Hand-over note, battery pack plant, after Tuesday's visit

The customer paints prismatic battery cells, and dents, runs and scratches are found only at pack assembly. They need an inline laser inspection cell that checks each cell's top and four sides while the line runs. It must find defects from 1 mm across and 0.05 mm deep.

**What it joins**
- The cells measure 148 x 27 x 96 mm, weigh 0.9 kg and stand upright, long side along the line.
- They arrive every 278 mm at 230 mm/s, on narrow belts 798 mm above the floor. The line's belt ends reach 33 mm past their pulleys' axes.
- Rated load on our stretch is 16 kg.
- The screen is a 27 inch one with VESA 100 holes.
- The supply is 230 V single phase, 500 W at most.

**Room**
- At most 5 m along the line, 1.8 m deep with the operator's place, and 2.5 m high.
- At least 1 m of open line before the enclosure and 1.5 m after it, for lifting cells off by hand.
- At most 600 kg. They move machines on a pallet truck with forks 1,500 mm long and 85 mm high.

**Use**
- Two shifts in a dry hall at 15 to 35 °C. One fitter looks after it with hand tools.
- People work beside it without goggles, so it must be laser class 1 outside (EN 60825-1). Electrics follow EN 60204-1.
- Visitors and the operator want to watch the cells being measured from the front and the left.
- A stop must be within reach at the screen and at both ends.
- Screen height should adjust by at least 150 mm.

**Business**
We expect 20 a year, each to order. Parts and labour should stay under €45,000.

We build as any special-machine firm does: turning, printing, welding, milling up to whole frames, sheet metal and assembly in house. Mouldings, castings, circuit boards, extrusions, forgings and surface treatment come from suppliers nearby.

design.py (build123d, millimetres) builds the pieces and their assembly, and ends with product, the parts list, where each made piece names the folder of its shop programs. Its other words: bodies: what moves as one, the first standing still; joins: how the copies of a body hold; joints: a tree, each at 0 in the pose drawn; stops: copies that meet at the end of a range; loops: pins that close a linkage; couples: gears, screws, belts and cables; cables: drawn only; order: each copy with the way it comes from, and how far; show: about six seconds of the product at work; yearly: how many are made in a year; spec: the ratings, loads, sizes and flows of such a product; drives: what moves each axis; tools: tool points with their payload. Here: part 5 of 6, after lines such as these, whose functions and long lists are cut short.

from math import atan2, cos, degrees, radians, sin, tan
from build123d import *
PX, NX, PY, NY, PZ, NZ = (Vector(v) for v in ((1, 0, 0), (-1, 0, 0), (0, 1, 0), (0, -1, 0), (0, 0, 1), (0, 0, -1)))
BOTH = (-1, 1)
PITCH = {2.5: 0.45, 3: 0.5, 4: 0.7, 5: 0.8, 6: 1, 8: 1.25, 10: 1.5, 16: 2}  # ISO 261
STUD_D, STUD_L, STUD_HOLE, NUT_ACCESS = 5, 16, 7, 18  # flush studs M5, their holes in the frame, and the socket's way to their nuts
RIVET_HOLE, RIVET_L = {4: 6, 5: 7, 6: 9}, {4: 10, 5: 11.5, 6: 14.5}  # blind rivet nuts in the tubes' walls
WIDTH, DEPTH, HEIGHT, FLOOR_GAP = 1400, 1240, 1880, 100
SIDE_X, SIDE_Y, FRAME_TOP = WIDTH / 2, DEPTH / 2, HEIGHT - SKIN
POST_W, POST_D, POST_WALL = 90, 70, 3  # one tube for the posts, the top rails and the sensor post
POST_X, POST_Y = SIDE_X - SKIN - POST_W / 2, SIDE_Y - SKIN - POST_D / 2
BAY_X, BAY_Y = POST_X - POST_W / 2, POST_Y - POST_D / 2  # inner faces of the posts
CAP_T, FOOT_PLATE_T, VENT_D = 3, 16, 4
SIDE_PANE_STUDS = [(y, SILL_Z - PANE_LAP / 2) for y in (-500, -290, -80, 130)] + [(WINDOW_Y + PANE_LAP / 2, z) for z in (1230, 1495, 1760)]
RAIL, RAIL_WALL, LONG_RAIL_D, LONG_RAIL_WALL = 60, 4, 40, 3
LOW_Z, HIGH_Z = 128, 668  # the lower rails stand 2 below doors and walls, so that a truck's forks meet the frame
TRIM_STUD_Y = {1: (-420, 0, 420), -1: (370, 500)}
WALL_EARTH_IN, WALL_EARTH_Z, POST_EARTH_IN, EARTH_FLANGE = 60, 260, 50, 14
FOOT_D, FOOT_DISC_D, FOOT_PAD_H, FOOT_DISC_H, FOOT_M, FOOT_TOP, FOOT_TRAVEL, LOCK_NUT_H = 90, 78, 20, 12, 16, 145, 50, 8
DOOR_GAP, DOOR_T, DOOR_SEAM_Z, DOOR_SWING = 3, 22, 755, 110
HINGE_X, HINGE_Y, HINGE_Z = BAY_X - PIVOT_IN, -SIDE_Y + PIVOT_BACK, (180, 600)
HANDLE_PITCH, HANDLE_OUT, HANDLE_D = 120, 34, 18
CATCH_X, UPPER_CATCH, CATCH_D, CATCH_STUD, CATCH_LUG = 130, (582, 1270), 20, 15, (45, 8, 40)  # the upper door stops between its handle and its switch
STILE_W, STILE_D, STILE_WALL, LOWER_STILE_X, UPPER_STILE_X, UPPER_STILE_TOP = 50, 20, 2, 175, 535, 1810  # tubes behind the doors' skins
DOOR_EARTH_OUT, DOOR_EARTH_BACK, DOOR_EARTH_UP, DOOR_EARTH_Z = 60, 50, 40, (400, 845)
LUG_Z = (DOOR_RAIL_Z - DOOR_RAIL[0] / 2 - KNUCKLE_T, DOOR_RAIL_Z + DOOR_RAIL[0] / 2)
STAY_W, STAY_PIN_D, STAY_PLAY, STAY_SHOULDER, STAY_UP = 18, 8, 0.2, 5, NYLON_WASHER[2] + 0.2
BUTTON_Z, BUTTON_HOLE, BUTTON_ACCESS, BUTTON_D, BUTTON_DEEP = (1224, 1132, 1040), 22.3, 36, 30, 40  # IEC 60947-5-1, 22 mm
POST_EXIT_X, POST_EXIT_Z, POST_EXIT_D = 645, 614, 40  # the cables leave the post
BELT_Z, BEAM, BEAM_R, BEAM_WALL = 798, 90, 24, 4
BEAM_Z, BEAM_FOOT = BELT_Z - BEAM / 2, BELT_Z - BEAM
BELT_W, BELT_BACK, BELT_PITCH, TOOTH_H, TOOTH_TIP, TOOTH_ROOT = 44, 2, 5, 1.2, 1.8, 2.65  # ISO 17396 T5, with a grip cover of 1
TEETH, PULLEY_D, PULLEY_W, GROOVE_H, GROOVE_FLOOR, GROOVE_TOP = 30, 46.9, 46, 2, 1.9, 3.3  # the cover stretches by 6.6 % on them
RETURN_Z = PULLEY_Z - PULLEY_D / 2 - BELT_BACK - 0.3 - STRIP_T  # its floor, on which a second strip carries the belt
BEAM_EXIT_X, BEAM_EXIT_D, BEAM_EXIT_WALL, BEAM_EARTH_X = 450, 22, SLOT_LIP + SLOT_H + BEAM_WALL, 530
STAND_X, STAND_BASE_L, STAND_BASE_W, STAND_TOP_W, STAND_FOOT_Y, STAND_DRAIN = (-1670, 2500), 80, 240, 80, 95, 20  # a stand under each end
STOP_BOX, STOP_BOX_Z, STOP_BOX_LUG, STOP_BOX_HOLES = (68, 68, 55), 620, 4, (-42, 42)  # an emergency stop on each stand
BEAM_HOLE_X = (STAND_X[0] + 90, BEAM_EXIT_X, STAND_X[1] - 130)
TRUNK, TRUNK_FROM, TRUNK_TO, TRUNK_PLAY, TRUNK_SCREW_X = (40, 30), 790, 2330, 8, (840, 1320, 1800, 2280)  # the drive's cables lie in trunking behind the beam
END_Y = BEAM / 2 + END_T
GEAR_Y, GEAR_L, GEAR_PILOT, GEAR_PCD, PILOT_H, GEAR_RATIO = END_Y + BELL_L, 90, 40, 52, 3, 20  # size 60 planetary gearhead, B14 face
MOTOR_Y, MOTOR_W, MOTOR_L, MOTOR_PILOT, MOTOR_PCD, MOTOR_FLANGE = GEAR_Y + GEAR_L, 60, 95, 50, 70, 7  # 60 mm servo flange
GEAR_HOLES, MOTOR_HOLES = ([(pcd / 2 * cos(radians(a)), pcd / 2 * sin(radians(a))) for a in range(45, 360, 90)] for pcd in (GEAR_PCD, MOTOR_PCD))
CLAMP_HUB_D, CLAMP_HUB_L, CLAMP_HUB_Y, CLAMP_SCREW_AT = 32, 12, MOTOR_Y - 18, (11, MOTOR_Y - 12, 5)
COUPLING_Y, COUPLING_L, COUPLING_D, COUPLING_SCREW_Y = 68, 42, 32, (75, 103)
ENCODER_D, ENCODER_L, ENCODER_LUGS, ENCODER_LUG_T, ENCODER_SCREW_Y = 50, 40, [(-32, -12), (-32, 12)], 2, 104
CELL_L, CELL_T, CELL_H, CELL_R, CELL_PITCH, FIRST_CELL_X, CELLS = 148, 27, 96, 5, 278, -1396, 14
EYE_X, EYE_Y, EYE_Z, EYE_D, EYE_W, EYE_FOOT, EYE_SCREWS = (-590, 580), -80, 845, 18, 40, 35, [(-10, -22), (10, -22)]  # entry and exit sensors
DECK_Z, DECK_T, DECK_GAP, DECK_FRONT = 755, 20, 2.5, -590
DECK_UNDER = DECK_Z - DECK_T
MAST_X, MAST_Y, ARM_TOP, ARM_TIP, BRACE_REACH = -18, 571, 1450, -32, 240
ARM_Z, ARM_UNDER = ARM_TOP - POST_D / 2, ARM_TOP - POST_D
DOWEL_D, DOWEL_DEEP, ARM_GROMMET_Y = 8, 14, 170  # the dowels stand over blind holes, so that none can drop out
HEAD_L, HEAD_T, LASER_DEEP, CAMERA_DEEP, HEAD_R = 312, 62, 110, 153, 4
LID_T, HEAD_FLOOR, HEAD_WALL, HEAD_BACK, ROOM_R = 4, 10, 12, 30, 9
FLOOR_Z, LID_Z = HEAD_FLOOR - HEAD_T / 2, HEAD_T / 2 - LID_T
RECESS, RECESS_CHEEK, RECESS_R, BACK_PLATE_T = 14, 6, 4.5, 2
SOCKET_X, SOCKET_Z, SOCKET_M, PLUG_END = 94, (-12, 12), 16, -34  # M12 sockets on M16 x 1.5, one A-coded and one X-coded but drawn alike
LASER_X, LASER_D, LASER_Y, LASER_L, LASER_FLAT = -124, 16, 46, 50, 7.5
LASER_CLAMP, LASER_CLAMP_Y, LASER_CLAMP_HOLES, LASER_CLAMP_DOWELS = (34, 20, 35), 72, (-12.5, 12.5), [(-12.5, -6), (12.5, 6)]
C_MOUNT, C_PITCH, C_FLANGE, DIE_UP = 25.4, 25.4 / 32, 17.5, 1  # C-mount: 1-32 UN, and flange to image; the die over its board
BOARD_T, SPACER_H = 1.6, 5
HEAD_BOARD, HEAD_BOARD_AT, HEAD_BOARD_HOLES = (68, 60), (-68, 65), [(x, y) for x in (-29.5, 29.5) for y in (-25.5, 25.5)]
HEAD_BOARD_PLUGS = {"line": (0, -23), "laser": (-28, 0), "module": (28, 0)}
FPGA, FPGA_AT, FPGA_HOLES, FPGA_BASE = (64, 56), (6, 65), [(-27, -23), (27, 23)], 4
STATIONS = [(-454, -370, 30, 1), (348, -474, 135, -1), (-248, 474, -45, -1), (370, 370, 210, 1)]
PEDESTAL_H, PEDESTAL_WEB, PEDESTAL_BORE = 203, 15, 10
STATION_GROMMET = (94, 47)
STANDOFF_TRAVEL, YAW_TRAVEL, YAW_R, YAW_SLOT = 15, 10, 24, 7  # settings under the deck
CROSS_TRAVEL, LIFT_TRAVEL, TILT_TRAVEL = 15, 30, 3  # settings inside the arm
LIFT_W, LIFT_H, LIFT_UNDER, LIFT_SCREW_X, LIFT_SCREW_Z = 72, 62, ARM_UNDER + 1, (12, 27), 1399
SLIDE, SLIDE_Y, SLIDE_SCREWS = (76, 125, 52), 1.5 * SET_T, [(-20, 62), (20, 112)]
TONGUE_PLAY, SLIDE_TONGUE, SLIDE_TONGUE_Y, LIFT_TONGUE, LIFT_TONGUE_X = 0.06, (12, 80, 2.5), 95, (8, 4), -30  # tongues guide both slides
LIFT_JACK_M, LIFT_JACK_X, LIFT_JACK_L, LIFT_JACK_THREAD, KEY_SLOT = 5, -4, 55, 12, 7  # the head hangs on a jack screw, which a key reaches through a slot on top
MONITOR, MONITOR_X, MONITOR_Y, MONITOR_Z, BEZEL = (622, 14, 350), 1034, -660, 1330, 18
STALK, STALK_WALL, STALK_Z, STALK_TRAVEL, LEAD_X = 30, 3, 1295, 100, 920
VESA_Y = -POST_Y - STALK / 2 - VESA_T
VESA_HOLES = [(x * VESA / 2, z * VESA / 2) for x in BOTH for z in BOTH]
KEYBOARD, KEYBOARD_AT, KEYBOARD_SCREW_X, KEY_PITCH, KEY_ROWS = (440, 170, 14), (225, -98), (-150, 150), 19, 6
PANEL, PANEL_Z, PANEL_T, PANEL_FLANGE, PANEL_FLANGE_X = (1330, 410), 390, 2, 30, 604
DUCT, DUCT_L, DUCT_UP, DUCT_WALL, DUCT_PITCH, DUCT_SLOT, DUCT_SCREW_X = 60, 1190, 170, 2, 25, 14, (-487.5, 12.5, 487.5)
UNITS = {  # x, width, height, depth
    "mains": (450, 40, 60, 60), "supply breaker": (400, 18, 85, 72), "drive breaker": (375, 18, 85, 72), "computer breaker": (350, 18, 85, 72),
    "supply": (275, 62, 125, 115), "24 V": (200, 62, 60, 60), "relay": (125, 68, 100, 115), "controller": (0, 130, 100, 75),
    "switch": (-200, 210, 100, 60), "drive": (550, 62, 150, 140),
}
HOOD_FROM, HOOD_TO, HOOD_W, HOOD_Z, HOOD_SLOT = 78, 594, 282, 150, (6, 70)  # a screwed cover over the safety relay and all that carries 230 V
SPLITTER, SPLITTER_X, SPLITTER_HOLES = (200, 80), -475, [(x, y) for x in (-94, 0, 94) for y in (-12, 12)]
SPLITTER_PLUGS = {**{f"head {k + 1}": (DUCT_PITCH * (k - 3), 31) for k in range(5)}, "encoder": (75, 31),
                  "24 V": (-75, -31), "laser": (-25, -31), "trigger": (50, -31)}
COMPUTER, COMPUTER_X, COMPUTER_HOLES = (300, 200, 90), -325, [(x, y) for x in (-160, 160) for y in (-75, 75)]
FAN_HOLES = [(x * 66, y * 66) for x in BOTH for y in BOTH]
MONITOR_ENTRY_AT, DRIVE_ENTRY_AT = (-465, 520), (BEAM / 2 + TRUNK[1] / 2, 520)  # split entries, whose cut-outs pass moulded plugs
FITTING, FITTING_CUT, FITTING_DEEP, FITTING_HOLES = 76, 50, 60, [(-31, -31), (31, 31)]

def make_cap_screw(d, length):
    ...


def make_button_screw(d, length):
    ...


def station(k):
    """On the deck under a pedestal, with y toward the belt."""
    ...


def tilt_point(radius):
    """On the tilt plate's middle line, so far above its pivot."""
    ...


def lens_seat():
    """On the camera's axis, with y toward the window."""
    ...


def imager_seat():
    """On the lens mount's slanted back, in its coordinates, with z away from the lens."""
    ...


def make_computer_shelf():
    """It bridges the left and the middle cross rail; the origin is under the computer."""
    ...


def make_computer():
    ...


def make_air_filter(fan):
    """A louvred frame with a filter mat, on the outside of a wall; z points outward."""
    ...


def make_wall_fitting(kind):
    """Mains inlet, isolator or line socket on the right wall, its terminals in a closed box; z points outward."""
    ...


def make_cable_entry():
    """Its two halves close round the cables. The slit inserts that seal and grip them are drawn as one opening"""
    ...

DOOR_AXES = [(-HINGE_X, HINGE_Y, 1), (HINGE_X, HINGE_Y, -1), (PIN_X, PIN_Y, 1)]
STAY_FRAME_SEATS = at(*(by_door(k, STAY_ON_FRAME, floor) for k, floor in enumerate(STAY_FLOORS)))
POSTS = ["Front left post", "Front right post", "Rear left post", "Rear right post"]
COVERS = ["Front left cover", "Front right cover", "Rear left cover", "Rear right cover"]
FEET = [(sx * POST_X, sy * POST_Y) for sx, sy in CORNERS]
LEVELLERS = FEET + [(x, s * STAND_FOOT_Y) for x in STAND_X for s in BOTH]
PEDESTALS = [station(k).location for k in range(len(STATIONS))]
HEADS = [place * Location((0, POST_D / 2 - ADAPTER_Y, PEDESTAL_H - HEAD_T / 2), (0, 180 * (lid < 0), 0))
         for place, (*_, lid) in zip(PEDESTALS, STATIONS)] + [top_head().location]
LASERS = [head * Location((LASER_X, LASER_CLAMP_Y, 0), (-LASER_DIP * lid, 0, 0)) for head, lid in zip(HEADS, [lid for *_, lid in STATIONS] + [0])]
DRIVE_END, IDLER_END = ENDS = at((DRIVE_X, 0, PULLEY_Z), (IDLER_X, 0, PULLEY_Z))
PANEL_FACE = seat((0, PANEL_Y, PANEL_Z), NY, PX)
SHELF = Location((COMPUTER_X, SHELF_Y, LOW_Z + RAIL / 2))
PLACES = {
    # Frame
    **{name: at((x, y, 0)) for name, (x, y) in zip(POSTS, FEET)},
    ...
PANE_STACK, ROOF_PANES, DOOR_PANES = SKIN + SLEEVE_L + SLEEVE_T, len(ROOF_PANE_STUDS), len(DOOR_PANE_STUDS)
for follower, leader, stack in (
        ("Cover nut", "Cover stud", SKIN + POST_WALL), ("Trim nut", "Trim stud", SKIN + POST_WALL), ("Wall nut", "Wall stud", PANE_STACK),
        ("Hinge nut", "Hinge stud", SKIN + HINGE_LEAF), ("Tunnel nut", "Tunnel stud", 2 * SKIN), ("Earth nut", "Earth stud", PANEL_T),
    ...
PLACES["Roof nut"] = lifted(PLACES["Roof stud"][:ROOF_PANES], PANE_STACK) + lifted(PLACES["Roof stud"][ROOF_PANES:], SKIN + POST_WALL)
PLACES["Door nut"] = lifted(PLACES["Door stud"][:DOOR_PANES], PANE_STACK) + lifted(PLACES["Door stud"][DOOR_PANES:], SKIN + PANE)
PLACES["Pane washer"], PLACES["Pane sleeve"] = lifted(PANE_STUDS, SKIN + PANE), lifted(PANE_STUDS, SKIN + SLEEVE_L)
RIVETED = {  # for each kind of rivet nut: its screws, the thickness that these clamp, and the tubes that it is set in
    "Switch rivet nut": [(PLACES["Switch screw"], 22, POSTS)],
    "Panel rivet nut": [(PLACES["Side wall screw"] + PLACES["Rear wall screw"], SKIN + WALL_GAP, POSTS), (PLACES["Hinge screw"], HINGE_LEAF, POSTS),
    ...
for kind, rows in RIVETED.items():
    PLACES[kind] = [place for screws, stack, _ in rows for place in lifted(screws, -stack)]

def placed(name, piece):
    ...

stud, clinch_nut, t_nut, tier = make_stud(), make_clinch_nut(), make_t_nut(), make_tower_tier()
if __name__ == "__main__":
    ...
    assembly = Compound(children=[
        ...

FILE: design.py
        *placed("Computer shelf", make_computer_shelf()),  # Computer shelf
        *placed("Shelf screw", make_cap_screw(5, 16)),  # Shelf screw
        *placed("Shelf nut", clinch_nut),  # Shelf nut
        *placed("Computer", make_computer()),  # Computer
        *placed("Computer screw", make_button_screw(4, 8)),  # Computer screw
        *placed("Filter fan", make_air_filter(True)),  # Filter fan
        *placed("Outlet filter", make_air_filter(False)),  # Outlet filter
        *placed("Filter screw", make_button_screw(4, 8)),  # Filter screw
        *placed("Mains inlet", make_wall_fitting("inlet")),  # Mains inlet
        *placed("Isolator", make_wall_fitting("isolator")),  # Isolator
        *placed("Line socket", make_wall_fitting("line")),  # Line socket
        *placed("Cable entry", make_cable_entry()),  # Cable entry
        *placed("Fitting screw", make_button_screw(4, 8)),  # Fitting screw
    ])


# ================================================================ The product
STEEL, SHEET, GALVANISED, ALUMINIUM, PROFILE = "mild steel S235", "steel DC01", "galvanised steel DX51D", "aluminium 6061-T6", "aluminium 6063-T6"
WHITE, VIOLET, BLUE, CHARCOAL, BLACK = "#f4f6f7 paint", "#2e2659 paint", "#204482 anodised", "#46484c paint", "black paint"
GREY, LIGHT_GREY, BLACK_ANODISED, DECK_GREY = "#969696 paint", "light grey paint", "#303134 anodised", "#d5d3d3 anodised"
MOTOR_TORQUE, GEAR_EFFICIENCY = 0.64, 0.94
TORQUE_LIMIT = 15  # N m at the pulley, what the coupling bears; the drive also trips at 5 N m for 0.1 s, which is 210 N at the belt
TRAVEL_PER_DEGREE = TEETH * BELT_PITCH / 360
FOOT, HINGE, TOWER = "levelling foot M16 x 110, damping pad 90", "concealed steel hinge, 120 degrees", "signal tower 50 mm, 4 LED tiers, 24 V 4 W"
GEARHEAD = "planetary gearbox size 60, 20:1, 30 N m, low backlash"
MOTOR = "AC servo motor 230 V 200 W, 0.64 N m, 3000 rpm, with encoder"
ENCODER = "hollow-shaft incremental encoder, 5000 lines, RS-422, 5 V"
SCREEN, TRUNKING = "industrial monitor 27 inch, 24 V 30 W, VESA 100", "slotted duct 60 x 60"
STOP_UNIT = "emergency stop button in a box, 24 V, 2 NC, latching"


def made(name, material, finish):
    return {"folder": name.lower().replace(" ", "_"), "material": material, "finish": finish}


def bought(what, finish=None, material=None, grams=None, threads=None):
    return {key: value for key, value in dict(bought=what, finish=finish, material=material, grams=grams, threads=threads).items() if value}


def thread(male, d, start, end, pitch=None):
    return {"male": male, "d": d, "pitch": pitch or PITCH[d], "from": list(start), "to": list(end)}


def tapped(d, points, way, depth):
    return [thread(False, d, p, Vector(p) + depth * way) for p in points]


def rivet_nut(d, wall):
    what = f"blind rivet nut M{d}, knurled, flush head, for a {wall} mm wall"
    return {**bought(what, "zinc steel", "steel", 0.5 * d, tapped(d, [(0, 0, 0)], NZ, RIVET_L[d])), "set": True}


FLANGE_NUT = bought("nylon-insert flange nut DIN 6926 M5", "zinc steel", "steel", 2, tapped(STUD_D, [(0, 0, 0)], PZ, 7))
EARTH_NUT = bought("serrated flange nut DIN 6923 M5", "zinc steel", "steel", 2, tapped(STUD_D, [(0, 0, 0)], PZ, 5))
T_NUT = bought("T-nut M8", "zinc steel", "steel", 15, tapped(8, [(0, 0, 0)], PZ, 7))
WELD_STUD = bought("earth weld stud M5 x 16 with a 14 contact flange, masked from the powder", "copper", "steel", 4, [thread(True, STUD_D, (0, 0, 1), (0, 0, STUD_L))])
HANDLE = bought("bow handle, 120 mm centres, M6", "#6c706e plastic", "PA6-GF30", 60, tapped(6, [(0, 0, s * HANDLE_PITCH / 2) for s in BOTH], NY, 12))
SHIM_PACK = bought("slotted shims for M5, picked to fill 0.5 to 4", "stainless steel", "stainless steel 304", 4)
BUTTON_THREAD = [thread(True, 22, (0, 0, 0), (0, 0, -14), 1)]
FILTER_THREADS, FITTING_THREADS = (tapped(4, [(x, y, 0) for x, y in holes], PZ, 8) for holes in (FAN_HOLES, FITTING_HOLES))

# Set screws, the lift jack's nut, the clamp hub's screw and the screws of motor, gearhead, encoder, bearing caps, wear strips, stays and cell guides take medium thread lock.
MADE = [
    (STEEL, WHITE, ["Front left post", "Front right post", "Rear left post", "Rear right post", "Foot plate", "Lower long rail", "Upper long rail",
      "Lower cross rail", "Upper cross rail", "Upright", "Deck pad", "Rear top rail", "Right top rail", "Left top rail", "Front top rail", "Tube cap",
      "Locating pad", "Conveyor bracket", "Hinge knuckle", "Catch lug", "Lower door stile", "Lower door rail", "Upper door rail", "Upper door stile", "Hinge lug"]),
    ("stainless steel 304", "stainless steel", ["Door stay"]),
    (GALVANISED, "zinc steel", ["Floor pan", "Electrical plate", "Mains cover", "Computer shelf"]),
    (SHEET, VIOLET, ["Front left cover", "Front right cover", "Rear left cover", "Rear right cover", "Left trim", "Right trim"]),
    (SHEET, WHITE, ["Left wall", "Right wall", "Rear wall", "Wall angle", "Short wall angle", "Wall stiffener", "Rear hatch", "Roof", "Left door", "Right door",
      "Upper door"]),
    ("acrylic", "clear", ["Side window", "Roof window", "Roof rib", "Pivot seat", "Door window", "Pivot block"]),
    ("foam", "black rubber", ["Door seal"]),
    (ALUMINIUM, "aluminium", ["Pulley", "Stay block"]),
    (STEEL, LIGHT_GREY, ["Stand base", "Stand leg", "Stand top"]),
    (PROFILE, "aluminium", ["Conveyor beam", "Wall track"]),
    ("HDPE", "white plastic", ["Beam bush", "Cell guide", "Deck bush"]),
    ("HDPE", "black plastic", ["Wear strip"]),
    ("steel C45", "blackened steel", ["Drive shaft", "Idler shaft"]),
    (ALUMINIUM, BLACK_ANODISED, ["Front drive plate", "Rear drive plate", "Front idler plate", "Rear idler plate", "Bell housing", "Bearing cap", "Jack block",
      "Slide block", "Lift plate", "Tilt plate", "Head adapter", "Pedestal", "Pedestal foot", "Adjusting plate", "Laser clamp", "Side laser clamp", "Lens mount"]),
    (SHEET, BLACK, ["Drive cover", "Idler cover", "Entry tunnel", "Exit tunnel", "Sensor bracket"]),
    (ALUMINIUM, DECK_GREY, ["Front deck", "Rear deck"]),
    (STEEL, CHARCOAL, ["Sensor post foot", "Sensor post", "Sensor arm", "Brace"]),
    (ALUMINIUM, BLUE, ["Head housing", "Head lid"]),
    ("aluminium 5052-H32", BLACK_ANODISED, ["Head back plate"]),
    ("FR4", "green plastic", ["Head board", "Splitter board"]),
    ("PA12", "light grey plastic", ["Track cap"]),
    (STEEL, GREY, ["Carriage", "Monitor arm", "Monitor neck", "Tray arm", "VESA plate", "Tray cheek"]),
    (SHEET, GREY, ["Keyboard tray"]),
]
PIECES = {
    **{name: made(name, material, finish) for material, finish, names in MADE for name in names},
    "Foot stem": bought(FOOT, "zinc steel", "steel", 560, [thread(True, FOOT_M, (0, 0, FOOT_TOP), (0, 0, FOOT_PAD_H + FOOT_DISC_H + 8))]),
    "Foot pad": bought(FOOT, "#6f7420 plastic", "PA6", 150),
    "Foot lock nut": bought("ISO4035 M16"),
    "Switch rivet nut": rivet_nut(4, POST_WALL),
    "Panel rivet nut": rivet_nut(5, POST_WALL),
    "Rail rivet nut": rivet_nut(5, RAIL_WALL),
    "Catch and plate rivet nut": rivet_nut(6, LONG_RAIL_WALL),
    "Stand rivet nut": rivet_nut(5, RAIL_WALL),
    "Door rivet nut": rivet_nut(6, STILE_WALL),
    "Deck dowel": bought("ISO2338 6x24"),
    "Hinge bush": bought("flanged plain bush 12 x 14 x 17, dry running", "bronze", "phosphor bronze", 7),
    "Frame earth stud": WELD_STUD,
    "Frame earth nut": EARTH_NUT,
    "Post bush": bought("snap bush 40 for a 3 mm wall", "black plastic", "LDPE", 3),
    "Pan screw": bought("ISO4762 M5x16"),
    "Cover stud": bought("STUD M5x16", VIOLET),
    "Cover nut": FLANGE_NUT,
    "Trim stud": bought("STUD M5x16", VIOLET),
    "Trim nut": FLANGE_NUT,
    "Side wall screw": bought("ISO7380 M5x16"),
    "Rear wall screw": bought("ISO7380 M5x16"),
    "Side wall shim": SHIM_PACK,
    "Rear wall shim": SHIM_PACK,
    "Roof screw": bought("ISO7380 M5x16"),
    "Hatch nut": bought("CLINCH M4"),
    "Hatch screw": bought("ISO7380 M4x8"),
    "Hatch pin": bought("STUD M5x16", WHITE),
    "Hatch handle": HANDLE,
    "Hatch handle screw": bought("ISO7380 M6x12"),
    "Wall earth stud": bought("STUD M5x16"),
    "Wall earth nut": EARTH_NUT,
    "Wall stud": bought("STUD M5x20", WHITE),
    "Wall nut": FLANGE_NUT,
    "Roof stud": bought("STUD M5x20", WHITE),
    "Roof nut": FLANGE_NUT,
    "Pane washer": bought("rubber washer 7 x 18 x 2", "black rubber", "rubber EPDM", 0.5),
    "Pane sleeve": bought("flanged spacer sleeve 5.3 x 7 x 7.6, flange 18", "stainless steel", "stainless steel 304", 3),
    "Door stud": bought("STUD M5x20", WHITE),
    "Door nut": FLANGE_NUT,
    "Pivot pin": bought("clevis pin 6 x 45, grooved for a clip", "stainless steel", "stainless steel 304", 11),
    "Pivot clip": bought("DIN6799 5"),
    "Pivot bush": bought("rubber bush 7 x 12 x 20", "grey rubber", "rubber EPDM", 2),
    "Hinge pin": bought("ground shaft 12 h7, 167 long, chamfered", "stainless steel", "stainless steel 420", 147),
    "Hinge set screw": bought("ISO4026 M6x12"),
    "Stay screw": bought("shoulder screw 8 x 5, M6", "blackened steel", "steel", 9, [thread(True, 6, (0, 0, 0), (0, 0, -11))]),
    "Stay washer": bought("NYLON M8"),
    "Stay block screw": bought("ISO4762 M6x35"),
    "Door earth stud": WELD_STUD,
    "Door earth nut": EARTH_NUT,
    "Hinge frame leaf": bought(HINGE, "zinc steel", "steel", 85),
    "Hinge door leaf": bought(HINGE, "zinc steel", "steel", 60),
    "Hinge stud": bought("STUD M5x16", WHITE),
    "Hinge nut": FLANGE_NUT,
    "Hinge screw": bought("ISO4762 M5x16"),
    "Handle": HANDLE,
    "Handle screw": bought("ISO7380 M6x12"),
    "Magnet catch": bought("neodymium pot magnet door catch 20 x 30, M6, 70 N on thin sheet", "zinc steel", "steel", 60, [thread(True, 6, (0, 0, 0), (0, 0, -CATCH_STUD))]),
    "Door safety switch": bought("coded door safety switch 24 V, two channels", "#d8b400 plastic", "PBT-GF30", 90),
    "Switch screw": bought("ISO4762 M4x35"),
    "Door actuator": bought("coded transponder for the door switch", "#d8b400 plastic", "PBT-GF30", 30),
    "Start button": bought("push button 22 mm, 24 V, 1 NO", "#77757f plastic", "PA6", 35, BUTTON_THREAD),
    "Reset button": bought("push button 22 mm, 24 V, 1 NO, reset", "#77757f plastic", "PA6", 35, BUTTON_THREAD),
    "Emergency stop button": bought("emergency stop button 22 mm, 24 V, 2 NC, latching", "#d8232f plastic", "PA6", 45, BUTTON_THREAD),
    "Button nut": bought("ring nut M22 x 1", "black plastic", "PA6", 3, [thread(False, 22, (0, 0, 0), (0, 0, 5), 1)]),
    "Tower pole": bought(TOWER, "aluminium", "aluminium", 90),
    "Blue tower light": bought(TOWER, "#2f2f9c plastic", "PC", 55),
    "Green tower light": bought(TOWER, "#48a82a plastic", "PC", 55),
    "Yellow tower light": bought(TOWER, "#e6dc1e plastic", "PC", 55),
    "Red tower light": bought(TOWER, "#cf2027 plastic", "PC", 55),
    "Tower nut": bought("CLINCH M4"),
    "Tower screw": bought("ISO4762 M4x14"),
    "Stop box": bought(STOP_UNIT, "yellow plastic", "PC", 160),
    "Stop knob": bought(STOP_UNIT, "#d8232f plastic", "PA6", 25),
    "Stop box screw": bought("ISO7380 M5x16"),
    "Beam T-nut": T_NUT,
    "Beam screw": bought("ISO4762 M8x20"),
    "Beam earth washer": bought("serrated contact washer M8", "zinc steel", "spring steel", 2),
    "Beam earth screw": bought("ISO4762 M8x12"),
    "Trunking": bought("cable trunking 40 x 30 with a slotted floor", "grey plastic", "PVC", 400),
    "Trunking lid": bought("lid for trunking 40 wide", "grey plastic", "PVC", 180),
    "Trunking screw": bought("ISO7380 M4x8"),
    "Strip screw": bought("ISO10642 M4x10"),
    "Belt": bought("toothed belt T5, 44 wide, 1810 teeth, steel cords, 1 mm grip cover, spliced in place", "#1d1a3c rubber", "TPU", 1400),
    "Pulley key": bought("parallel key DIN 6885 A 6x6x28", "steel", "steel C45", 8),
    "Pulley set screw": bought("ISO4026 M5x6"),
    "Bearing inner ring": bought("BEARING 6002"),
    "Bearing outer ring": bought("BEARING 6002"),
    "Circlip": {**bought("circlip DIN 471 15x1", "blackened steel", "spring steel", 1), "flexible": True},
    "End plate washer": bought("ISO7089 M6"),
    "End plate screw": bought("ISO4762 M6x25"),
    "End plate dowel": bought("ISO2338 6x24"),
    "Coupling": bought("bellows coupling 14/14, 15 N m", "stainless steel", "aluminium", 70, tapped(5, [(0, y, COUPLING_D / 2) for y in COUPLING_SCREW_Y], NZ, 9)),
    "Coupling set screw": bought("ISO4026 M5x8"),
    "Gearhead": bought(GEARHEAD, "black paint", "steel", 850, tapped(5, [(x, GEAR_Y, z) for x, z in GEAR_HOLES], PY, 12) + tapped(5, [(x, MOTOR_Y, z) for x, z in MOTOR_HOLES], NY, 12)),
    "Gearhead output": bought(GEARHEAD, "steel", "steel", 170),
    "Gearhead input": bought(GEARHEAD, "steel", "steel", 80, tapped(4, [(*CLAMP_SCREW_AT[:2], -0.5)], NZ, 10)),
    "Clamp hub screw": bought("ISO4762 M4x14"),
    "Gearhead screw": bought("ISO4762 M5x90"),
    "Servo motor": bought(MOTOR, "black paint", "aluminium", 700),
    "Servo rotor": bought(MOTOR, "steel", "steel", 300),
    "Motor screw": bought("ISO4762 M5x16"),
    "Belt encoder": bought(ENCODER, "aluminium", "aluminium", 180),
    "Encoder hub": bought(ENCODER, "stainless steel", "stainless steel 303", 70, tapped(4, [(0, -ENCODER_SCREW_Y, 12)], NZ, 6)),
    "Encoder screw": bought("ISO4762 M3x8"),
    "Encoder set screw": bought("ISO4026 M4x6"),
    "Bearing cap screw": bought("ISO4762 M5x20"),
    "Jack block screw": bought("ISO4762 M6x25"),
    "Jack screw": bought("ISO4017 M6x60"),
    "Jack lock nut": bought("ISO4032 M6"),
    "Guide screw": bought("ISO4762 M5x25"),
    "Nip cover screw": bought("ISO10642 M4x12"),
    "Tunnel screw": bought("ISO7380 M5x12"),
    "Tunnel stud": bought("STUD M5x16", BLACK),
    "Tunnel nut": FLANGE_NUT,
    "Sensor bracket screw": bought("ISO7380 M5x12"),
    "Photoelectric sensor": bought("photoelectric sensor M18, diffuse, 24 V", "chrome", "brass", 50, [thread(True, EYE_D, (0, 0, -35), (0, 0, 15), 1)]),
    "Sensor nut": bought("lock nut M18 x 1", "chrome", "brass", 8, [thread(False, EYE_D, (0, 0, 0), (0, 0, 4), 1)]),
    "Battery cell": {**bought("prismatic battery cell 148 x 96 x 27, painted", "#97d9c8 paint", "aluminium", 900), "prop": True},
    "Deck screw": bought("ISO4762 M10x30"),
    "Post screw": bought("ISO4762 M8x30"),
    "Post dowel": bought("ISO2338 8x20"),
    "Arm bush": bought("snap bush 26 for a 3 mm wall", "black plastic", "LDPE", 2),
    "Arm plug": bought("ribbed tube plug 90 x 70", "#55575b plastic", "LDPE", 25),
    "Slide washer": bought("ISO7089 M6"),
    "Slide screw": bought("ISO4762 M6x16", "blackened steel"),
    "Lift washer": bought("ISO7089 M6"),
    "Lift screw": bought("ISO4762 M6x25"),
    "Lift jack screw": bought("socket cap screw M5 x 55, threaded up to its head", "blackened steel", "steel", 9, [thread(True, LIFT_JACK_M, (0, 0, 0), (0, 0, -LIFT_JACK_L))]),
    "Lift jack nut": bought("ISO4035 M5"),
    "Tilt washer": bought("ISO7089 M6"),
    "Tilt screw": bought("ISO7380 M6x20"),
    "Tilt plate screw": bought("ISO4762 M5x20"),
    "Top head screw": bought("ISO4762 M5x20", "blackened steel"),
    "Pedestal dowel": bought("ISO2338 8x40"),
    "Pedestal washer": bought("ISO7089 M6"),
    "Pedestal screw": bought("ISO4762 M6x50"),
    "Low head screw": bought("ISO4762 M5x40", "blackened steel"),
    "Hole plug": bought("ribbed flush hole plug 10", "#303134 plastic", "LDPE", 0.3),
    "Head pillar": bought("round spacer M4 x 54, tapped at both ends", "stainless steel", "stainless steel 303", 19, tapped(4, [(0, 0, 0)], PZ, 10) + tapped(4, [(0, 0, 2 * LID_Z)], NZ, 10)),
    "Pillar screw": bought("ISO10642 M4x12"),
    "Lid screw": bought("ISO10642 M3x10", "blackened steel"),
    "Lid seal": bought("O-ring 242 x 1.5", "black rubber", "rubber NBR", 2),
    "Optics dowel": bought("ISO2338 3x8"),
    "Laser window": bought("coated glass window 15 x 33 x 2", "clear", "glass", 2.5),
    "Camera window": bought("405 nm band-pass glass window 41 x 35 x 2", "clear", "glass", 7),
    "Head socket": bought("M12 panel socket, 8 poles, M16 x 1.5", "chrome", "brass", 20, [thread(True, SOCKET_M, (0, 0, 0), (0, 0, -12), 1.5), thread(True, 12, (0, 0, 14), (0, 0, 4), 1)]),
    "Head plug": bought("M12 cable plug, 8 poles, keyed and shielded", "chrome", "zinc", 30, [thread(False, 12, (0, 0, 5), (0, 0, 14), 1)]),
    "Line laser": bought("line laser module 405 nm, 20 degree fan, class 3R, 24 V 1.5 W, TTL modulation to 100 kHz", "black paint", "aluminium", 35),
    "Laser set screw": bought("ISO4026 M4x6"),
    "Laser clamp screw": bought("ISO4762 M3x40"),
    "Lens": bought("C-mount lens 12 mm f/2.8", "black paint", "aluminium", 60, [thread(True, C_MOUNT, (0, 0, 0), (0, -4, 0), C_PITCH)]),
    "Lens mount screw": bought("ISO4762 M3x45"),
    "Imager": bought("CMOS imager module, 2048 x 1088 pixels of 5.5 um, 40-pin ribbon", "green plastic", "FR4", 8),
    "Imager screw": bought("ISO4762 M2.5x6"),
    "FPGA module": bought("FPGA module with Gigabit Ethernet and heat spreader, 5 V 4 W", "green plastic", "aluminium", 60),
    "Module screw": bought("ISO4762 M3x8"),
    "Board spacer": bought("spacer 3.2 x 6 x 5", "brass", "brass", 1),
    "Head board screw": bought("ISO4762 M3x12"),
    "Track screw": bought("ISO4762 M8x16"),
    "Track T-nut": T_NUT,
    "Track stop": T_NUT,
    "Track stop screw": bought("ISO4026 M8x10"),
    "Carriage washer": bought("ISO7089 M8"),
    "Carriage screw": bought("ISO4762 M8x20"),
    "Tube plug": bought("ribbed tube plug 30 x 30", "grey plastic", "LDPE", 4),
    "Monitor": bought(SCREEN, "#414142 plastic", "PC-ABS V0", 3600, tapped(4, [(x, VESA_Y - MONITOR_Y, STALK_Z - MONITOR_Z + z) for x, z in VESA_HOLES], NY, 10)),
    "Monitor screen": bought(SCREEN, "white plastic", "glass", 900),
    "Monitor screw": bought("ISO4762 M4x12"),
    "Keyboard": bought("wireless keyboard", "#8f918c plastic", "ABS", 650, tapped(4, [(x, 0, 0) for x in KEYBOARD_SCREW_X], PZ, 8)),
    "Keyboard screw": bought("ISO7380 M4x10"),
    "Mouse": bought("wireless mouse", "black plastic", "ABS", 90),
    "Plate screw": bought("ISO7380 M6x20"),
    "Plate washer": bought("large washer ISO 7093 M6", "zinc steel", "steel", 3),
    "Plate nut": bought("CLINCH M4"),
    "Earth stud": bought("STUD M5x16"),
    "Earth nut": EARTH_NUT,
    "Cable duct": bought(TRUNKING, "grey plastic", "PVC", 480),
    "Duct lid": bought("lid for slotted duct 60 wide", "grey plastic", "PVC", 200),
    "Duct screw": bought("ISO7380 M4x8"),
    "DIN rail": bought("top-hat rail TH35 x 7.5, 810 long", "zinc steel", "steel", 290),
    "Rail screw": bought("ISO7380 M4x8"),
    "Mains terminals": bought("terminal blocks L, N, PE, 230 V 24 A, with rail clip", "grey plastic", "PA6 V0", 90),
    "Circuit breaker": bought("circuit breaker 1+N, 230 V C6, with rail clip", "white plastic", "PA6 V0", 120),
    "Power supply": bought("power supply 230 V to 24 V 10 A, with rail clip", "light grey plastic", "PA6 V0", 900),
    "Control terminals": bought("fused terminal blocks 24 V, seven circuits with a 2 A fuse each, with rail clip", "blue plastic", "PA6 V0", 140),
    "Safety relay": bought("two-channel safety relay 24 V, manual reset, two zones of 2 contacts 6 A, with rail clip", "yellow plastic", "PA6 V0", 380),
    "Controller": bought("programmable controller 24 V, 14 inputs, 10 outputs, with rail clip", "dark grey plastic", "PA6 V0", 420),
    "Network switch": bought("Gigabit Ethernet switch, 8 ports, 24 V 6 W, with rail clip", "dark grey plastic", "PA6 V0", 650),
    "Servo drive": bought("servo drive 230 V 200 W, 6 A peak, safe torque off", "dark grey plastic", "PC-ABS V0", 1000),
    "Drive screw": bought("ISO7380 M4x8"),
    "Cover spacer": bought("hexagon spacer M4 x 150, male and female", "zinc steel", "steel", 65, [thread(True, 4, (0, 0, 0), (0, 0, -8))] + tapped(4, [(0, 0, HOOD_Z)], NZ, 10)),
    "Mains cover screw": bought("ISO7380 M4x8"),
    "Splitter standoff": bought("STANDOFF M3x8"),
    "Splitter screw": bought("ISO4762 M3x8"),
    "Shelf screw": bought("ISO4762 M5x16"),
    "Shelf nut": bought("CLINCH M4"),
    "Computer": bought("fanless industrial computer, 32 GB, 230 V 150 W", "dark grey paint", "aluminium", 5500),
    "Computer screw": bought("ISO7380 M4x8"),
    "Filter fan": bought("filter fan 24 V 5 W, 60 m3/h", "light grey plastic", "ABS V0", 450, FILTER_THREADS),
    "Outlet filter": bought("outlet filter 150 x 150", "light grey plastic", "ABS V0", 150, FILTER_THREADS),
    "Filter screw": bought("ISO7380 M4x8"),
    "Mains inlet": bought("panel inlet IEC 60309, 230 V 16 A, with closed terminal box", "blue plastic", "PA6 V0", 130, FITTING_THREADS),
    "Isolator": bought("lockable isolator switch, 2 poles, 230 V 20 A, with closed terminal box", "red plastic", "PA6 V0", 160, FITTING_THREADS),
    "Line socket": bought("panel socket for the line's Ethernet and its two-channel stop loop", "grey plastic", "PA6", 80, FITTING_THREADS),
    "Cable entry": bought("split cable entry with strain relief, for a 50 x 50 cut-out", "black plastic", "PA6 V0", 70, FITTING_THREADS),
    "Fitting screw": bought("ISO7380 M4x8"),
}

PIECES["Foot plate"]["threads"] = tapped(FOOT_M, [(0, 0, 0)], PZ, FOOT_PLATE_T)
PIECES["Stand base"]["threads"] = tapped(FOOT_M, [(0, s * STAND_FOOT_Y, 0) for s in BOTH], PZ, FOOT_PLATE_T)


def every(*names):
    return [f"{name}-{k + 1}" for name in names for k in range(len(PLACES[name]))]


def share(k, parts, *names):
    """Of each name's copies, the k-th of so many equal shares."""
    return [copy for name in names for size in [len(PLACES[name]) // parts] for copy in every(name)[k * size:(k + 1) * size]]


def place_of(copy):
    name, _, number = copy.rpartition("-")
    return PLACES[name][int(number) - 1]


def in_head(k, *names):
    return share(k, len(HEADS), *names)


def in_station(k, *names):
    return share(k, len(STATIONS), *names)


def in_foot(k, *names):
    return share(k, len(LEVELLERS), *names)


def nearest(names, place):
    return min(every(*names), key=lambda copy: (place_of(copy).position - place.position).length)


def near(name, x, y):
    """The copies that stand within a post's width of that upright line."""
    return [c for c in every(name) if abs(place_of(c).position.X - x) < POST_W and abs(place_of(c).position.Y - y) < POST_W]


# ---------------------------------------------------------------- Bodies and joints
HEAD_PIECES = ("Head adapter", "Head housing", "Head lid", "Head back plate", "Head pillar", "Pillar screw", "Lid screw", "Laser window", "Camera window",
               "Head socket", "Head plug", "Line laser", "Laser set screw", "Laser clamp screw", "Lens", "Lens mount", "Lens mount screw",
               "Imager", "Imager screw", "FPGA module", "Module screw", "Head board", "Board spacer", "Head board screw", "Lid seal", "Optics dowel")
LASER_CLAMPS = every("Side laser clamp", "Laser clamp")
HEAD_NAMES = ["front left head", "front right head", "rear left head", "rear right head", "top head"]
CELL_NAMES = [f"cell {k + 1}" for k in range(CELLS)]
DOORS, STAYS = ["Left door", "Right door", "Upper door"], ["left stay", "right stay", "upper stay"]
PANE_SHARES = [len(SIDE_PANE_STUDS), len(SIDE_PANE_STUDS) + ROOF_PANES]
WALL_PANE_PARTS, ROOF_PANE_PARTS, DOOR_PANE_PARTS = ([every(name)[a:b] for name in ("Pane washer", "Pane sleeve")] for a, b in zip([0, *PANE_SHARES], [*PANE_SHARES, None]))
TOP, LOW, SHAFTS = len(STATIONS), range(len(STATIONS)), ["Drive shaft-1", "Idler shaft-1"]
TRIM_STUDS = every("Trim stud")[:len(TRIM_STUD_Y[-1])], every("Trim stud")[len(TRIM_STUD_Y[-1]):]
TOWER_PARTS = every("Tower pole", "Blue tower light", "Green tower light", "Yellow tower light", "Red tower light")
RAIL_UNITS = every("Network switch", "Controller", "Safety relay", "Control terminals", "Power supply") + every("Circuit breaker")[::-1] + every("Mains terminals")

BODIES = {
    "frame": every(*POSTS),
    **{name: [copy] for name, copy in zip(CELL_NAMES, every("Battery cell"))},
    "drive pulley": share(0, 2, "Pulley", "Pulley key", "Pulley set screw", "Bearing inner ring", "Circlip")
    + every("Drive shaft", "Coupling", "Coupling set screw", "Gearhead output", "Encoder hub", "Encoder set screw"),
    "idler pulley": share(1, 2, "Pulley", "Pulley key", "Pulley set screw", "Bearing inner ring", "Circlip") + every("Idler shaft"),
    "motor rotor": every("Servo rotor", "Gearhead input", "Clamp hub screw"),
    **{name.lower(): every(name) + share(k, 3, "Handle", "Handle screw", "Door earth stud", "Door earth nut") + share(k, 6, "Stay screw", "Stay washer") for k, name in enumerate(DOORS)},
    **{name: [copy] for name, copy in zip(STAYS, every("Door stay"))},
    "operator station": every("Carriage", "Track T-nut", "Carriage washer", "Carriage screw", "Monitor arm", "Monitor neck", "Tray arm", "Tube plug", "VESA plate", "Tray cheek",
                              "Keyboard tray", "Monitor", "Monitor screen", "Monitor screw", "Keyboard", "Keyboard screw", "Mouse"),
    **{f"foot {k + 1}": in_foot(k, "Foot stem", "Foot pad") for k in range(len(LEVELLERS))},
    **{f"foot {k + 1} nut": in_foot(k, "Foot lock nut") for k in range(len(LEVELLERS))},
    **{f"{HEAD_NAMES[k]} slide": in_station(k, "Adjusting plate") for k in LOW},
    **{HEAD_NAMES[k]: in_head(k, *HEAD_PIECES)
       + in_station(k, "Side laser clamp", "Pedestal", "Pedestal foot", "Pedestal dowel", "Pedestal washer", "Pedestal screw", "Low head screw", "Hole plug") for k in LOW},
    "top head slide": every("Slide block", "Slide washer", "Slide screw", "Lift washer", "Lift screw"),
    "top head jack": every("Lift jack screw", "Lift jack nut"),
    "top head lift": every("Lift plate", "Tilt washer", "Tilt screw"),
    "top head": in_head(TOP, *HEAD_PIECES) + every("Laser clamp", "Tilt plate", "Tilt plate screw", "Top head screw"),
}
DOOR_TUBES = [share(k, 2, "Lower door stile", "Lower door rail") for k in range(2)] + [every("Upper door rail", "Upper door stile", "Hinge lug")]
for door, tubes in zip(DOORS, DOOR_TUBES):
    BODIES[door.lower()] += tubes
for k in range(2):
    BODIES[DOORS[k].lower()] += share(k, 2, "Hinge door leaf", "Hinge stud", "Hinge nut", "Door rivet nut")
BODIES["upper door"] += every("Door window", "Door stud", "Door nut", "Pivot block", "Pivot bush", "Door actuator", "Hinge pin", "Hinge set screw") + sum(DOOR_PANE_PARTS, [])


def joint(name, kind, on, moves, point, axis, travel=None, **more):
    return {"name": name, "type": kind, "on": on, "moves": moves, "at": list(point), "axis": list(axis), **({"range": travel} if travel else {}), **more}


def stops(name, travel, first, second):
    return [{"joint": name, "at": end, "between": [first, second]} for end in travel]


FOOT_TURNS = FOOT_TRAVEL / PITCH[FOOT_M] * 360
JACK_TURNS = LIFT_TRAVEL / PITCH[LIFT_JACK_M] * 360
STANDOFF, YAW, ACROSS, TILT, STATION_RISE = ([-v, v] for v in (STANDOFF_TRAVEL, YAW_TRAVEL, CROSS_TRAVEL, TILT_TRAVEL, STALK_TRAVEL))
DECKS = ["Front deck-1" if y < 0 else "Rear deck-1" for _, y, _, _ in STATIONS]

JOINTS = [
    joint("drive pulley", "hinge", "frame", "drive pulley", DRIVE_END.position, PY),
    joint("motor rotor", "hinge", "frame", "motor rotor", DRIVE_END.position + MOTOR_Y * PY, PY),
    joint("idler pulley", "hinge", "frame", "idler pulley", IDLER_END.position, PY),
    *[joint(name, "slide", "frame", name, place.position, PX, [0, CELL_PITCH], loose=True, after=dict.fromkeys(CELL_NAMES[k + 1:], CELL_PITCH))
      for k, (name, place) in enumerate(zip(CELL_NAMES, PLACES["Battery cell"]))],
    *[joint(name.lower(), "hinge", "frame", name.lower(), (x, y, z), way * NZ, [0, DOOR_SWING]) for name, (x, y, way), z in zip(DOORS, DOOR_AXES, (HINGE_Z[0], HINGE_Z[0], LUG_Z[0]))],
    *[joint(name, "hinge", door.lower(), name, place.position, PZ) for name, door, place in zip(STAYS, DOORS, PLACES["Door stay"])],
    joint("monitor height", "slide", "frame", "operator station", PLACES["Carriage"][0].position, PZ, STATION_RISE, holds_by=["Carriage-1", "Wall track-1"]),
    *[joint(f"foot {k + 1}", "screw", "frame", f"foot {k + 1}", (x, y, FLOOR_GAP), PZ, [0, FOOT_TURNS], pitch=PITCH[FOOT_M],
            after={f"foot {k + 1} nut": -FOOT_TURNS}) for k, (x, y) in enumerate(LEVELLERS)],
    *[joint(f"foot {k + 1} nut", "screw", f"foot {k + 1}", f"foot {k + 1} nut", (x, y, FLOOR_GAP), PZ, [-FOOT_TURNS, 0], pitch=PITCH[FOOT_M]) for k, (x, y) in enumerate(LEVELLERS)],
    *[joint(f"{HEAD_NAMES[k]} stand-off", "slide", "frame", f"{HEAD_NAMES[k]} slide", station(k).origin, station(k).y_dir, STANDOFF,
            holds_by=[f"Adjusting plate-{k + 1}", DECKS[k]]) for k in LOW],
    *[joint(f"{HEAD_NAMES[k]} yaw", "hinge", f"{HEAD_NAMES[k]} slide", HEAD_NAMES[k], station(k).origin, PZ, YAW,
            holds_by=[f"Pedestal washer-{2 * k + 1}", f"Adjusting plate-{k + 1}"]) for k in LOW],
    joint("top head across", "slide", "frame", "top head slide", (MAST_X, SLIDE_TONGUE_Y, ARM_UNDER), PY, ACROSS, holds_by=["Slide block-1", "Sensor arm-1"]),
    joint("top head jack", "hinge", "top head slide", "top head jack", PLACES["Lift jack screw"][0].position, PZ, [0, JACK_TURNS]),
    joint("top head height", "slide", "top head slide", "top head lift", (MAST_X, SLIDE_Y, LIFT_SCREW_Z), PZ, [-LIFT_TRAVEL, 0], holds_by=["Lift plate-1", "Slide block-1"]),
    joint("top head tilt", "hinge", "top head lift", "top head", tilt_point(0), PY, TILT, holds_by=["Tilt plate-1", "Lift plate-1"]),
]

STOPS = [
    *[stop for k, name in enumerate(DOORS) for stop in stops(name.lower(), [0], f"{name}-1", f"Magnet catch-{k + 1}")
      + stops(name.lower(), [DOOR_SWING], f"Door stay-{k + 1}", f"Stay screw-{len(DOORS) + k + 1}")],
    *[stop for k, end in enumerate(STATION_RISE) for stop in stops("monitor height", [end], f"Track T-nut-{k + 1}", f"Track stop-{k + 1}")],
    *[stop for k in LOW for stop in stops(f"{HEAD_NAMES[k]} stand-off", STANDOFF, f"Adjusting plate-{k + 1}", DECKS[k])
      + stops(f"{HEAD_NAMES[k]} yaw", YAW, f"Pedestal screw-{2 * k + 1}", f"Adjusting plate-{k + 1}")],
    *stops("top head across", ACROSS, "Slide screw-1", "Sensor arm-1"),
    *stops("top head height", [-LIFT_TRAVEL, 0], "Lift screw-1", "Lift plate-1"),
    *stops("top head tilt", TILT, "Tilt screw-1", "Tilt plate-1"),
]

COUPLES = [
    {"follows": "motor rotor", "drive": "drive pulley", "ratio": GEAR_RATIO, "between": ["Gearhead input-1", "Gearhead output-1"], "unit": True},
    {"follows": "idler pulley", "drive": "drive pulley", "between": ["Pulley-2", "Pulley-1"], "belt": "Belt-1"},
    {"follows": "top head height", "drive": "top head jack", "ratio": -PITCH[LIFT_JACK_M] / 360, "between": ["Lift plate-1", "Lift jack screw-1"]},
]

LOOPS = [{"between": [name, "frame"], "type": "slot", "at": list(pin.position + STAY_UP * PZ), "axis": list(PZ), "along": list(Plane(place).x_dir)}
         for name, place, pin in zip(STAYS, PLACES["Door stay"], STAY_FRAME_SEATS)]


# ---------------------------------------------------------------- Joins
def joined(how, host, copies):
    return [[copy, host, how] for copy in copies]


def paired(how, first, second):
    return [[a, b, how] for a, b in zip(every(first), every(second))]


POST_COPIES = every(*POSTS)
WALL_ANGLES = {"Left wall-1": ["Short wall angle-1", "Wall angle-1", "Wall stiffener-1"],
               **{wall: every("Wall angle")[k:k + 2] + every("Wall stiffener")[k:k + 2] for wall, k in (("Right wall-1", 1), ("Rear wall-1", 3))}}
JOINS = [
    # MAG welds of the frame, the stands, the sensor post, the monitor arm and the doors' tubes
    *[[f"Foot plate-{k + 1}", post, "weld"] for k, post in enumerate(POST_COPIES)],
    *[join for level in ("Lower", "Upper") for join in (
        *joined("weld", f"{level} long rail-1", POST_COPIES[:2]), *joined("weld", f"{level} long rail-2", POST_COPIES[2:]),
        *joined("weld", f"{level} cross rail-1", [*POST_COPIES[::2], "Upright-3"]), *joined("weld", f"{level} cross rail-3", [*POST_COPIES[1::2], "Upright-4"]),
        *joined("weld", f"{level} cross rail-2", every(f"{level} long rail")), *paired("weld", "Upright", f"{level} long rail"))],
    *[[copy, nearest(["Upper cross rail"], place_of(copy)), "weld"] for copy in every("Deck pad", "Locating pad", "Conveyor bracket")],
    *joined("weld", "Front left post-1", every("Hinge knuckle")), ["Catch lug-1", "Front right post-1", "weld"],
    *joined("weld", "Rear top rail-1", POST_COPIES[2:]), *joined("weld", "Right top rail-1", POST_COPIES[1::2]),
    *joined("weld", "Left top rail-1", ["Rear left post-1", "Tube cap-2"]), *joined("weld", "Front top rail-1", ["Front right post-1", "Right top rail-1", "Tube cap-3"]),
    ["Tube cap-1", "Front left post-1", "weld"],
    *paired("weld", "Stand leg", "Stand base"), *paired("weld", "Stand top", "Stand leg"),
    *joined("weld", "Sensor post-1", every("Sensor post foot", "Sensor arm", "Brace")), ["Brace-1", "Sensor arm-1", "weld"],
    *joined("weld", "Monitor neck-1", every("Monitor arm", "Tray arm", "VESA plate")), ["Carriage-1", "Monitor arm-1", "weld"],
    *joined("weld", "Tray arm-1", every("Tray cheek")), *joined("weld", "Keyboard tray-1", every("Tray cheek")),
    *[join for door, tubes in zip(DOORS, DOOR_TUBES) for join in joined("weld", f"{door}-1", tubes)],
    *joined("weld", "Upper door rail-1", every("Upper door stile", "Hinge lug")), *paired("weld", "Lower door rail", "Lower door stile"),
    # Earth studs, welded on before coating
    *[[stud, host, "weld"] for stud, host in zip(every("Frame earth stud", "Door earth stud"), (
        *(POST_COPIES[k] for k in (0, 1, 0, 2, 1, 3)), "Lower cross rail-3", "Upper cross rail-3", "Left door-1", "Right door-1", "Upper door rail-1"))],
    *[join for wall, angles in WALL_ANGLES.items() for join in joined("weld", wall, angles)],
    # Rivet nuts, set after coating
    *[[nut, host, "stake"] for kind, rows in RIVETED.items()
      for nut, host in zip(every(kind), (nearest(tubes, screw) for screws, _, tubes in rows for screw in screws))],
    # Self-clinching studs, nuts and standoffs
    *[[stud, wall, "press"] for stud, wall in zip(every("Wall earth stud"), WALL_ANGLES)], *joined("press", "Rear wall-1", every("Hatch nut", "Hatch pin")),
    *[join for cover, foot in zip(COVERS, FEET) for join in joined("press", f"{cover}-1", near("Cover stud", *foot))],
    *joined("press", "Left trim-1", TRIM_STUDS[0]), *joined("press", "Right trim-1", TRIM_STUDS[1] + every("Tower nut")),
    *joined("press", "Left wall-1", every("Wall stud")), *joined("press", "Roof-1", every("Roof stud")), *joined("press", "Upper door-1", every("Door stud")),
    *[join for k, door in enumerate(DOORS[:2]) for join in joined("press", f"{door}-1", share(k, 2, "Hinge stud"))],
    *joined("press", "Exit tunnel-1", every("Tunnel stud")), *joined("press", "Computer shelf-1", every("Shelf nut")),
    *joined("press", "Electrical plate-1", every("Plate nut", "Earth stud", "Splitter standoff")),
    # Dowels, bearings, keys, bushes and plugs. Dowels (m6 in H7) and keys (P9) are drawn at their nominal size
    *joined("press", "Sensor post foot-1", every("Post dowel")), *paired("press", "Pedestal dowel", "Pedestal"),
    *[[dowel, nearest(["Locating pad"], place_of(dowel)), "press"] for dowel in every("Deck dowel")], *joined("press", "Conveyor beam-1", every("End plate dowel")),
    *[join for k in range(len(HEADS)) for join in joined("press", f"Head housing-{k + 1}", in_head(k, "Optics dowel"))],
    *paired("press", "Hinge bush", "Hinge knuckle"), ["Pivot clip-1", "Pivot pin-1", "snap"],
    *[join for k, shaft in enumerate(SHAFTS) for join in joined("press", shaft, share(k, 2, "Bearing inner ring", "Pulley key")) + joined("snap", shaft, share(k, 2, "Circlip"))],
    ["Servo rotor-1", "Gearhead input-1", "clamp"],
    *joined("snap", "Front deck-1", every("Deck bush")[:4]), *joined("snap", "Rear deck-1", every("Deck bush")[4:]),
    *joined("snap", "Conveyor beam-1", every("Beam bush")), ["Arm bush-1", "Sensor arm-1", "snap"], ["Post bush-1", "Front right post-1", "snap"],
    ["Arm plug-1", "Sensor arm-1", "press"],
    *[join for k in LOW for join in joined("press", f"Pedestal-{k + 1}", in_station(k, "Hole plug"))],
    ["Tube plug-1", "Monitor neck-1", "press"], ["Tube plug-2", "Tray arm-1", "press"], ["Track cap-1", "Wall track-1", "glue"],
    *paired("snap", "Duct lid", "Cable duct"), ["Trunking lid-1", "Trunking-1", "snap"], *joined("clamp", "DIN rail-1", RAIL_UNITS),
    # Acrylic cement and adhesive; and two pieces that their weight keeps in place
    *joined("glue", "Roof window-1", every("Side window", "Roof rib", "Pivot seat")), *joined("glue", "Side window-1", every("Roof rib", "Pivot seat")),
    ["Pivot block-1", "Door window-1", "glue"], ["Pivot bush-1", "Pivot block-1", "glue"], ["Door seal-1", "Upright-1", "glue"],
    *paired("glue", "Laser window", "Head housing"), *paired("glue", "Camera window", "Head housing"),
    ["Mouse-1", "Keyboard tray-1", "rests"], ["Pivot pin-1", "Roof window-1", "rests"],
]


# ---------------------------------------------------------------- Cables
EARTH, NETWORK = "green and yellow rubber", "purple rubber"


def cable(d, points, finish="black rubber", body="frame", riders=0):
    """A cable through those corners, each bent to over three diameters. The first riders of them move with the body."""
    corners = [p for k, p in enumerate(map(Vector, points)) if not k or (p - Vector(points[k - 1])).length > 0.1]
    ways = [(b - a).normalized() for a, b in zip(corners, corners[1:])]
    through = [(0, corners[0], ways[0])]
    for k, (before, after) in enumerate(zip(ways, ways[1:]), 1):
        if (lead := 3.3 * d * tan(radians(before.get_angle(after) / 2))) > 0.1:
            through += [(k, corners[k] - lead * before, before), (k, corners[k] + lead * after, after)]
    through.append((len(ways), corners[-1], ways[-1]))
    return {"d": d, "finish": finish, "through": [[body if k < riders else "frame", [round(v, 2) for v in p], [round(v, 4) for v in way]] for k, p, way in through]}


def on(place, *points):
    return [(place * Location(p)).position for p in points]


def terminal(unit, side, offset, lane):
    """From the middle of the duct above (1) or below (-1) to a unit's terminal, lane off the plate. On the splitter, offset names the plug."""
    if unit == "splitter":
        x, y = SPLITTER_PLUGS[offset]
        return on(PANEL_FACE, (SPLITTER_X + x, side * DUCT_UP, lane), (SPLITTER_X + x, y, lane), (SPLITTER_X + x, y, 8 - PANEL_T + BOARD_T))
    x, _, high, _ = UNITS[unit]
    return on(PANEL_FACE, (x + offset, side * DUCT_UP, lane), (x + offset, side * high / 2, lane))


def wire(d, side, lane, start, end, finish):
    """From unit to unit through one of the ducts."""
    return cable(d, terminal(start[0], side, start[1], lane)[::-1] + terminal(end[0], side, end[1], lane), finish)


def drop(points, level, unit, offset, lane):
    """On from the last point, under the deck's rails at that level, and down through the upper duct."""
    last, way_in = Vector(points[-1]), terminal(unit, 1, offset, lane)
    return [*points, (last.X, last.Y, level), (way_in[0].X, last.Y, level), (way_in[0].X, way_in[0].Y, level), *way_in]


def rise(points, unit, offset, lane):
    """On from the last point, into the lower duct's right end, and up to a unit's outgoing side."""
    last, way_in = Vector(points[-1]), terminal(unit, -1, offset, lane)
    return [*points, (last.X, last.Y, way_in[0].Z), (last.X, way_in[0].Y, way_in[0].Z), *way_in]


def down_post(points, x, up, run):
    """Down the front right post, out of its hole at x and up from the middle, and run along the wall."""
    lane = -POST_Y + 16
    return [*points, (POST_EXIT_X + x, lane, HIGH_Z + 90), (POST_EXIT_X + x, lane, POST_EXIT_Z + up), (POST_EXIT_X + x, run - BAY_Y, POST_EXIT_Z + up)], POST_EXIT_Z + up


def along_beam(points, lane):
    """From the drive end along the trunking, and through the split entry into the base; lane places it beside the others."""
    y, z, turn = DRIVE_ENTRY_AT[0] + 7 * lane, BEAM_Z - TRUNK[0] / 2 + 5, SIDE_X + 45
    return [*points, (points[-1].X, y, points[-1].Z), (points[-1].X, y, z), (turn, y, z), (turn, y, DRIVE_ENTRY_AT[1]), (SIDE_X - 50, y, DRIVE_ENTRY_AT[1])]


def motor_lead(k):
    """From the motor's power (0) or feedback (1) socket, beside the gearhead and the end plate."""
    socket, beside = MOTOR_Y + 30 + 40 * k, END_Y + 55 + 10 * k
    return on(DRIVE_END, (-MOTOR_W / 2 - 14, socket, 0), (-75 - 10 * k, socket, 0), (-75 - 10 * k, beside, 12), (-260 - 15 * k, beside, 12))


def stop_lead(k):
    """From a stand's stop button up into the beam's lowest chamber, and out of it inside the cabinet."""
    way, y, inside = 1 - 2 * k, -RAIL / 2 - STOP_BOX[2] / 2, RETURN_Z - BEAM_WALL - 6
    enter, leave = BEAM_HOLE_X[2 * k], BEAM_EXIT_X - 3 * way
    return [(STAND_X[k] + way * STOP_BOX[0] / 2, y, STOP_BOX_Z), (enter, y, STOP_BOX_Z), (enter, 0, STOP_BOX_Z), (enter, 0, inside), (leave, 0, inside), (leave, 0, BEAM_FOOT - 20)]


def stud_tip(name, k, beyond=0):
    return on(PLACES[name][k], (0, 0, STUD_L + beyond))[0]


def earth_strap(k):
    """From a door's earth stud to the post's, with a loop for the swing."""
    bow, out = stud_tip("Door earth stud", k, 15), DOOR_AXES[k][2] * 60 * PX
    return cable(3, [stud_tip("Door earth stud", k), bow, bow + out, bow + out + DOOR_EARTH_UP * PZ, stud_tip("Frame earth stud", k, 15), stud_tip("Frame earth stud", k)],
                 EARTH, DOORS[k].lower(), 2)


def wall_strap(place):
    """From a wall's earth stud to the post's."""
    return cable(3, on(place, (0, 0, STUD_L), (0, 0, POST_EARTH_IN), (WALL_EARTH_IN - STUD_L, 0, POST_EARTH_IN)), EARTH)


def to_computer(x):
    return on(SHELF, (x, COMPUTER[1] / 2 + 45, 50), (x, COMPUTER[1] / 2, 50))


def over_duct(start, x):
    """Out of the lower duct's way and down behind the computer."""
    behind = to_computer(x - COMPUTER_X)
    return [(x, start.Y, PANEL_Z - 100), (x, behind[0].Y, PANEL_Z - 100), *behind]


def head_lead(k, plug):
    """From one of a head's two plugs to under the deck."""
    start = on(HEADS[k], (SOCKET_X, PLUG_END, SOCKET_Z[plug]))
    if k == TOP:
        s, side = 4 - 8 * plug, MAST_X + POST_W / 2
        rise = on(HEADS[k], (SOCKET_X, PLUG_END - 28 - s, SOCKET_Z[plug]))
        return [*start, *rise, (side + 30, 90, rise[0].Z), (side + 30, ARM_GROMMET_Y, ARM_Z + s), (MAST_X, ARM_GROMMET_Y, ARM_Z + s), (MAST_X, MAST_Y + s, ARM_Z + s),
                (MAST_X, MAST_Y + s, DECK_UNDER - 24), (MAST_X - 70 - s, MAST_Y + s, DECK_UNDER - 24), (MAST_X - 70 - s, MAST_Y - 120 + s, DECK_UNDER - 24)]
    x, y, z = station(k).to_local_coords(start[0])
    s = 4 if z < PEDESTAL_H - HEAD_T / 2 else -4
    return start + on(PEDESTALS[k], (x, y - 27 + s, z), (x, y - 27 + s, 100), (x, STATION_GROMMET[1] + s, 45), (x, STATION_GROMMET[1] + s, -DECK_T - 10))


def head_wires(k):
    board = {name: (HEAD_BOARD_AT[0] + x, HEAD_BOARD_AT[1] + y) for name, (x, y) in HEAD_BOARD_PLUGS.items()}
    top, module, inner, lane = FLOOR_Z + SPACER_H + BOARD_T, FLOOR_Z + FPGA_BASE + 4, RECESS + 10, board["line"][1]
    ribbon, (laser_x, laser_y) = on(lens_seat() * imager_seat(), (0, 0, BOARD_T + 2), (0, 0, 24)), board["laser"]
    laser = HEADS[k].inverse() * LASERS[k]
    routes = [(3.2, "black rubber", [(SOCKET_X, inner, SOCKET_Z[1]), (SOCKET_X, lane, SOCKET_Z[1]), (*board["line"], SOCKET_Z[1]), (*board["line"], top)]),
              (3, NETWORK, [(SOCKET_X, inner, SOCKET_Z[0]), (SOCKET_X, lane, SOCKET_Z[0]), (FPGA_AT[0] + FPGA[0] / 2 - 10, lane, module - 1.5)]),
              *[(1.5, colour, [*on(laser, (0, LASER_Y - LASER_CLAMP_Y, s), (0, HEAD_BACK + 6 - LASER_CLAMP_Y, s)), (laser_x, HEAD_BACK + 5, s),
                               (laser_x, laser_y + s, s), (laser_x, laser_y + s, top)])
                for s, colour in ((-2.5, "red rubber"), (0, "black rubber"), (2.5, "white rubber"))],
              (2.5, "grey rubber", [(*board["module"], top), (*board["module"], 0), (FPGA_AT[0] - 16, FPGA_AT[1], 0), (FPGA_AT[0] - 16, FPGA_AT[1], module)]),
              (3, "white plastic", [*ribbon, (FPGA_AT[0] + 16, lane + 12, 0), (FPGA_AT[0] + 16, lane + 12, module)])]
    return [cable(d, on(HEADS[k], *points), finish, HEAD_NAMES[k], len(points)) for d, finish, points in routes]


def button_lead(k, x):
    z, lane = BUTTON_Z[k], -POST_Y + 22
    return [(POST_X, BUTTON_DEEP - SIDE_Y, z), (POST_X, lane, z), (POST_EXIT_X + x, lane, z - 60)]


def monitor_lead(s):
    """From the monitor's back in a hanging loop behind the post, which gives the carriage its travel, and through the split entry."""
    x, y, low, (entry, level) = SIDE_X + 45 + s, -BAY_Y + 30 + s, STALK_Z - 60, MONITOR_ENTRY_AT
    return [(LEAD_X + s, VESA_Y, low), (LEAD_X + s, y, low), (x, y, low), (x, y, low - 60), (x, y + 300, low - 300), (x, entry + s, low - 540), (x, entry + s, level),
            (BAY_X + 15, entry + s, level)]


POLES = ((-1.2, "red rubber"), (1.2, "black rubber"))
FITTING_X, FIELD_Z = SIDE_X - FITTING_DEEP / 2 - 5, HIGH_Z - RAIL / 2 - 8
MAINS_IN, COMPUTER_FEED, COMPUTER_NET = terminal("mains", -1, 0, 38), terminal("computer breaker", -1, 0, 20), terminal("switch", -1, -25, 30)
VIDEO, VIDEO_Z, FRAME_BOND = monitor_lead(3.5), FIELD_Z - 34, terminal("mains", -1, 4.5, 20)
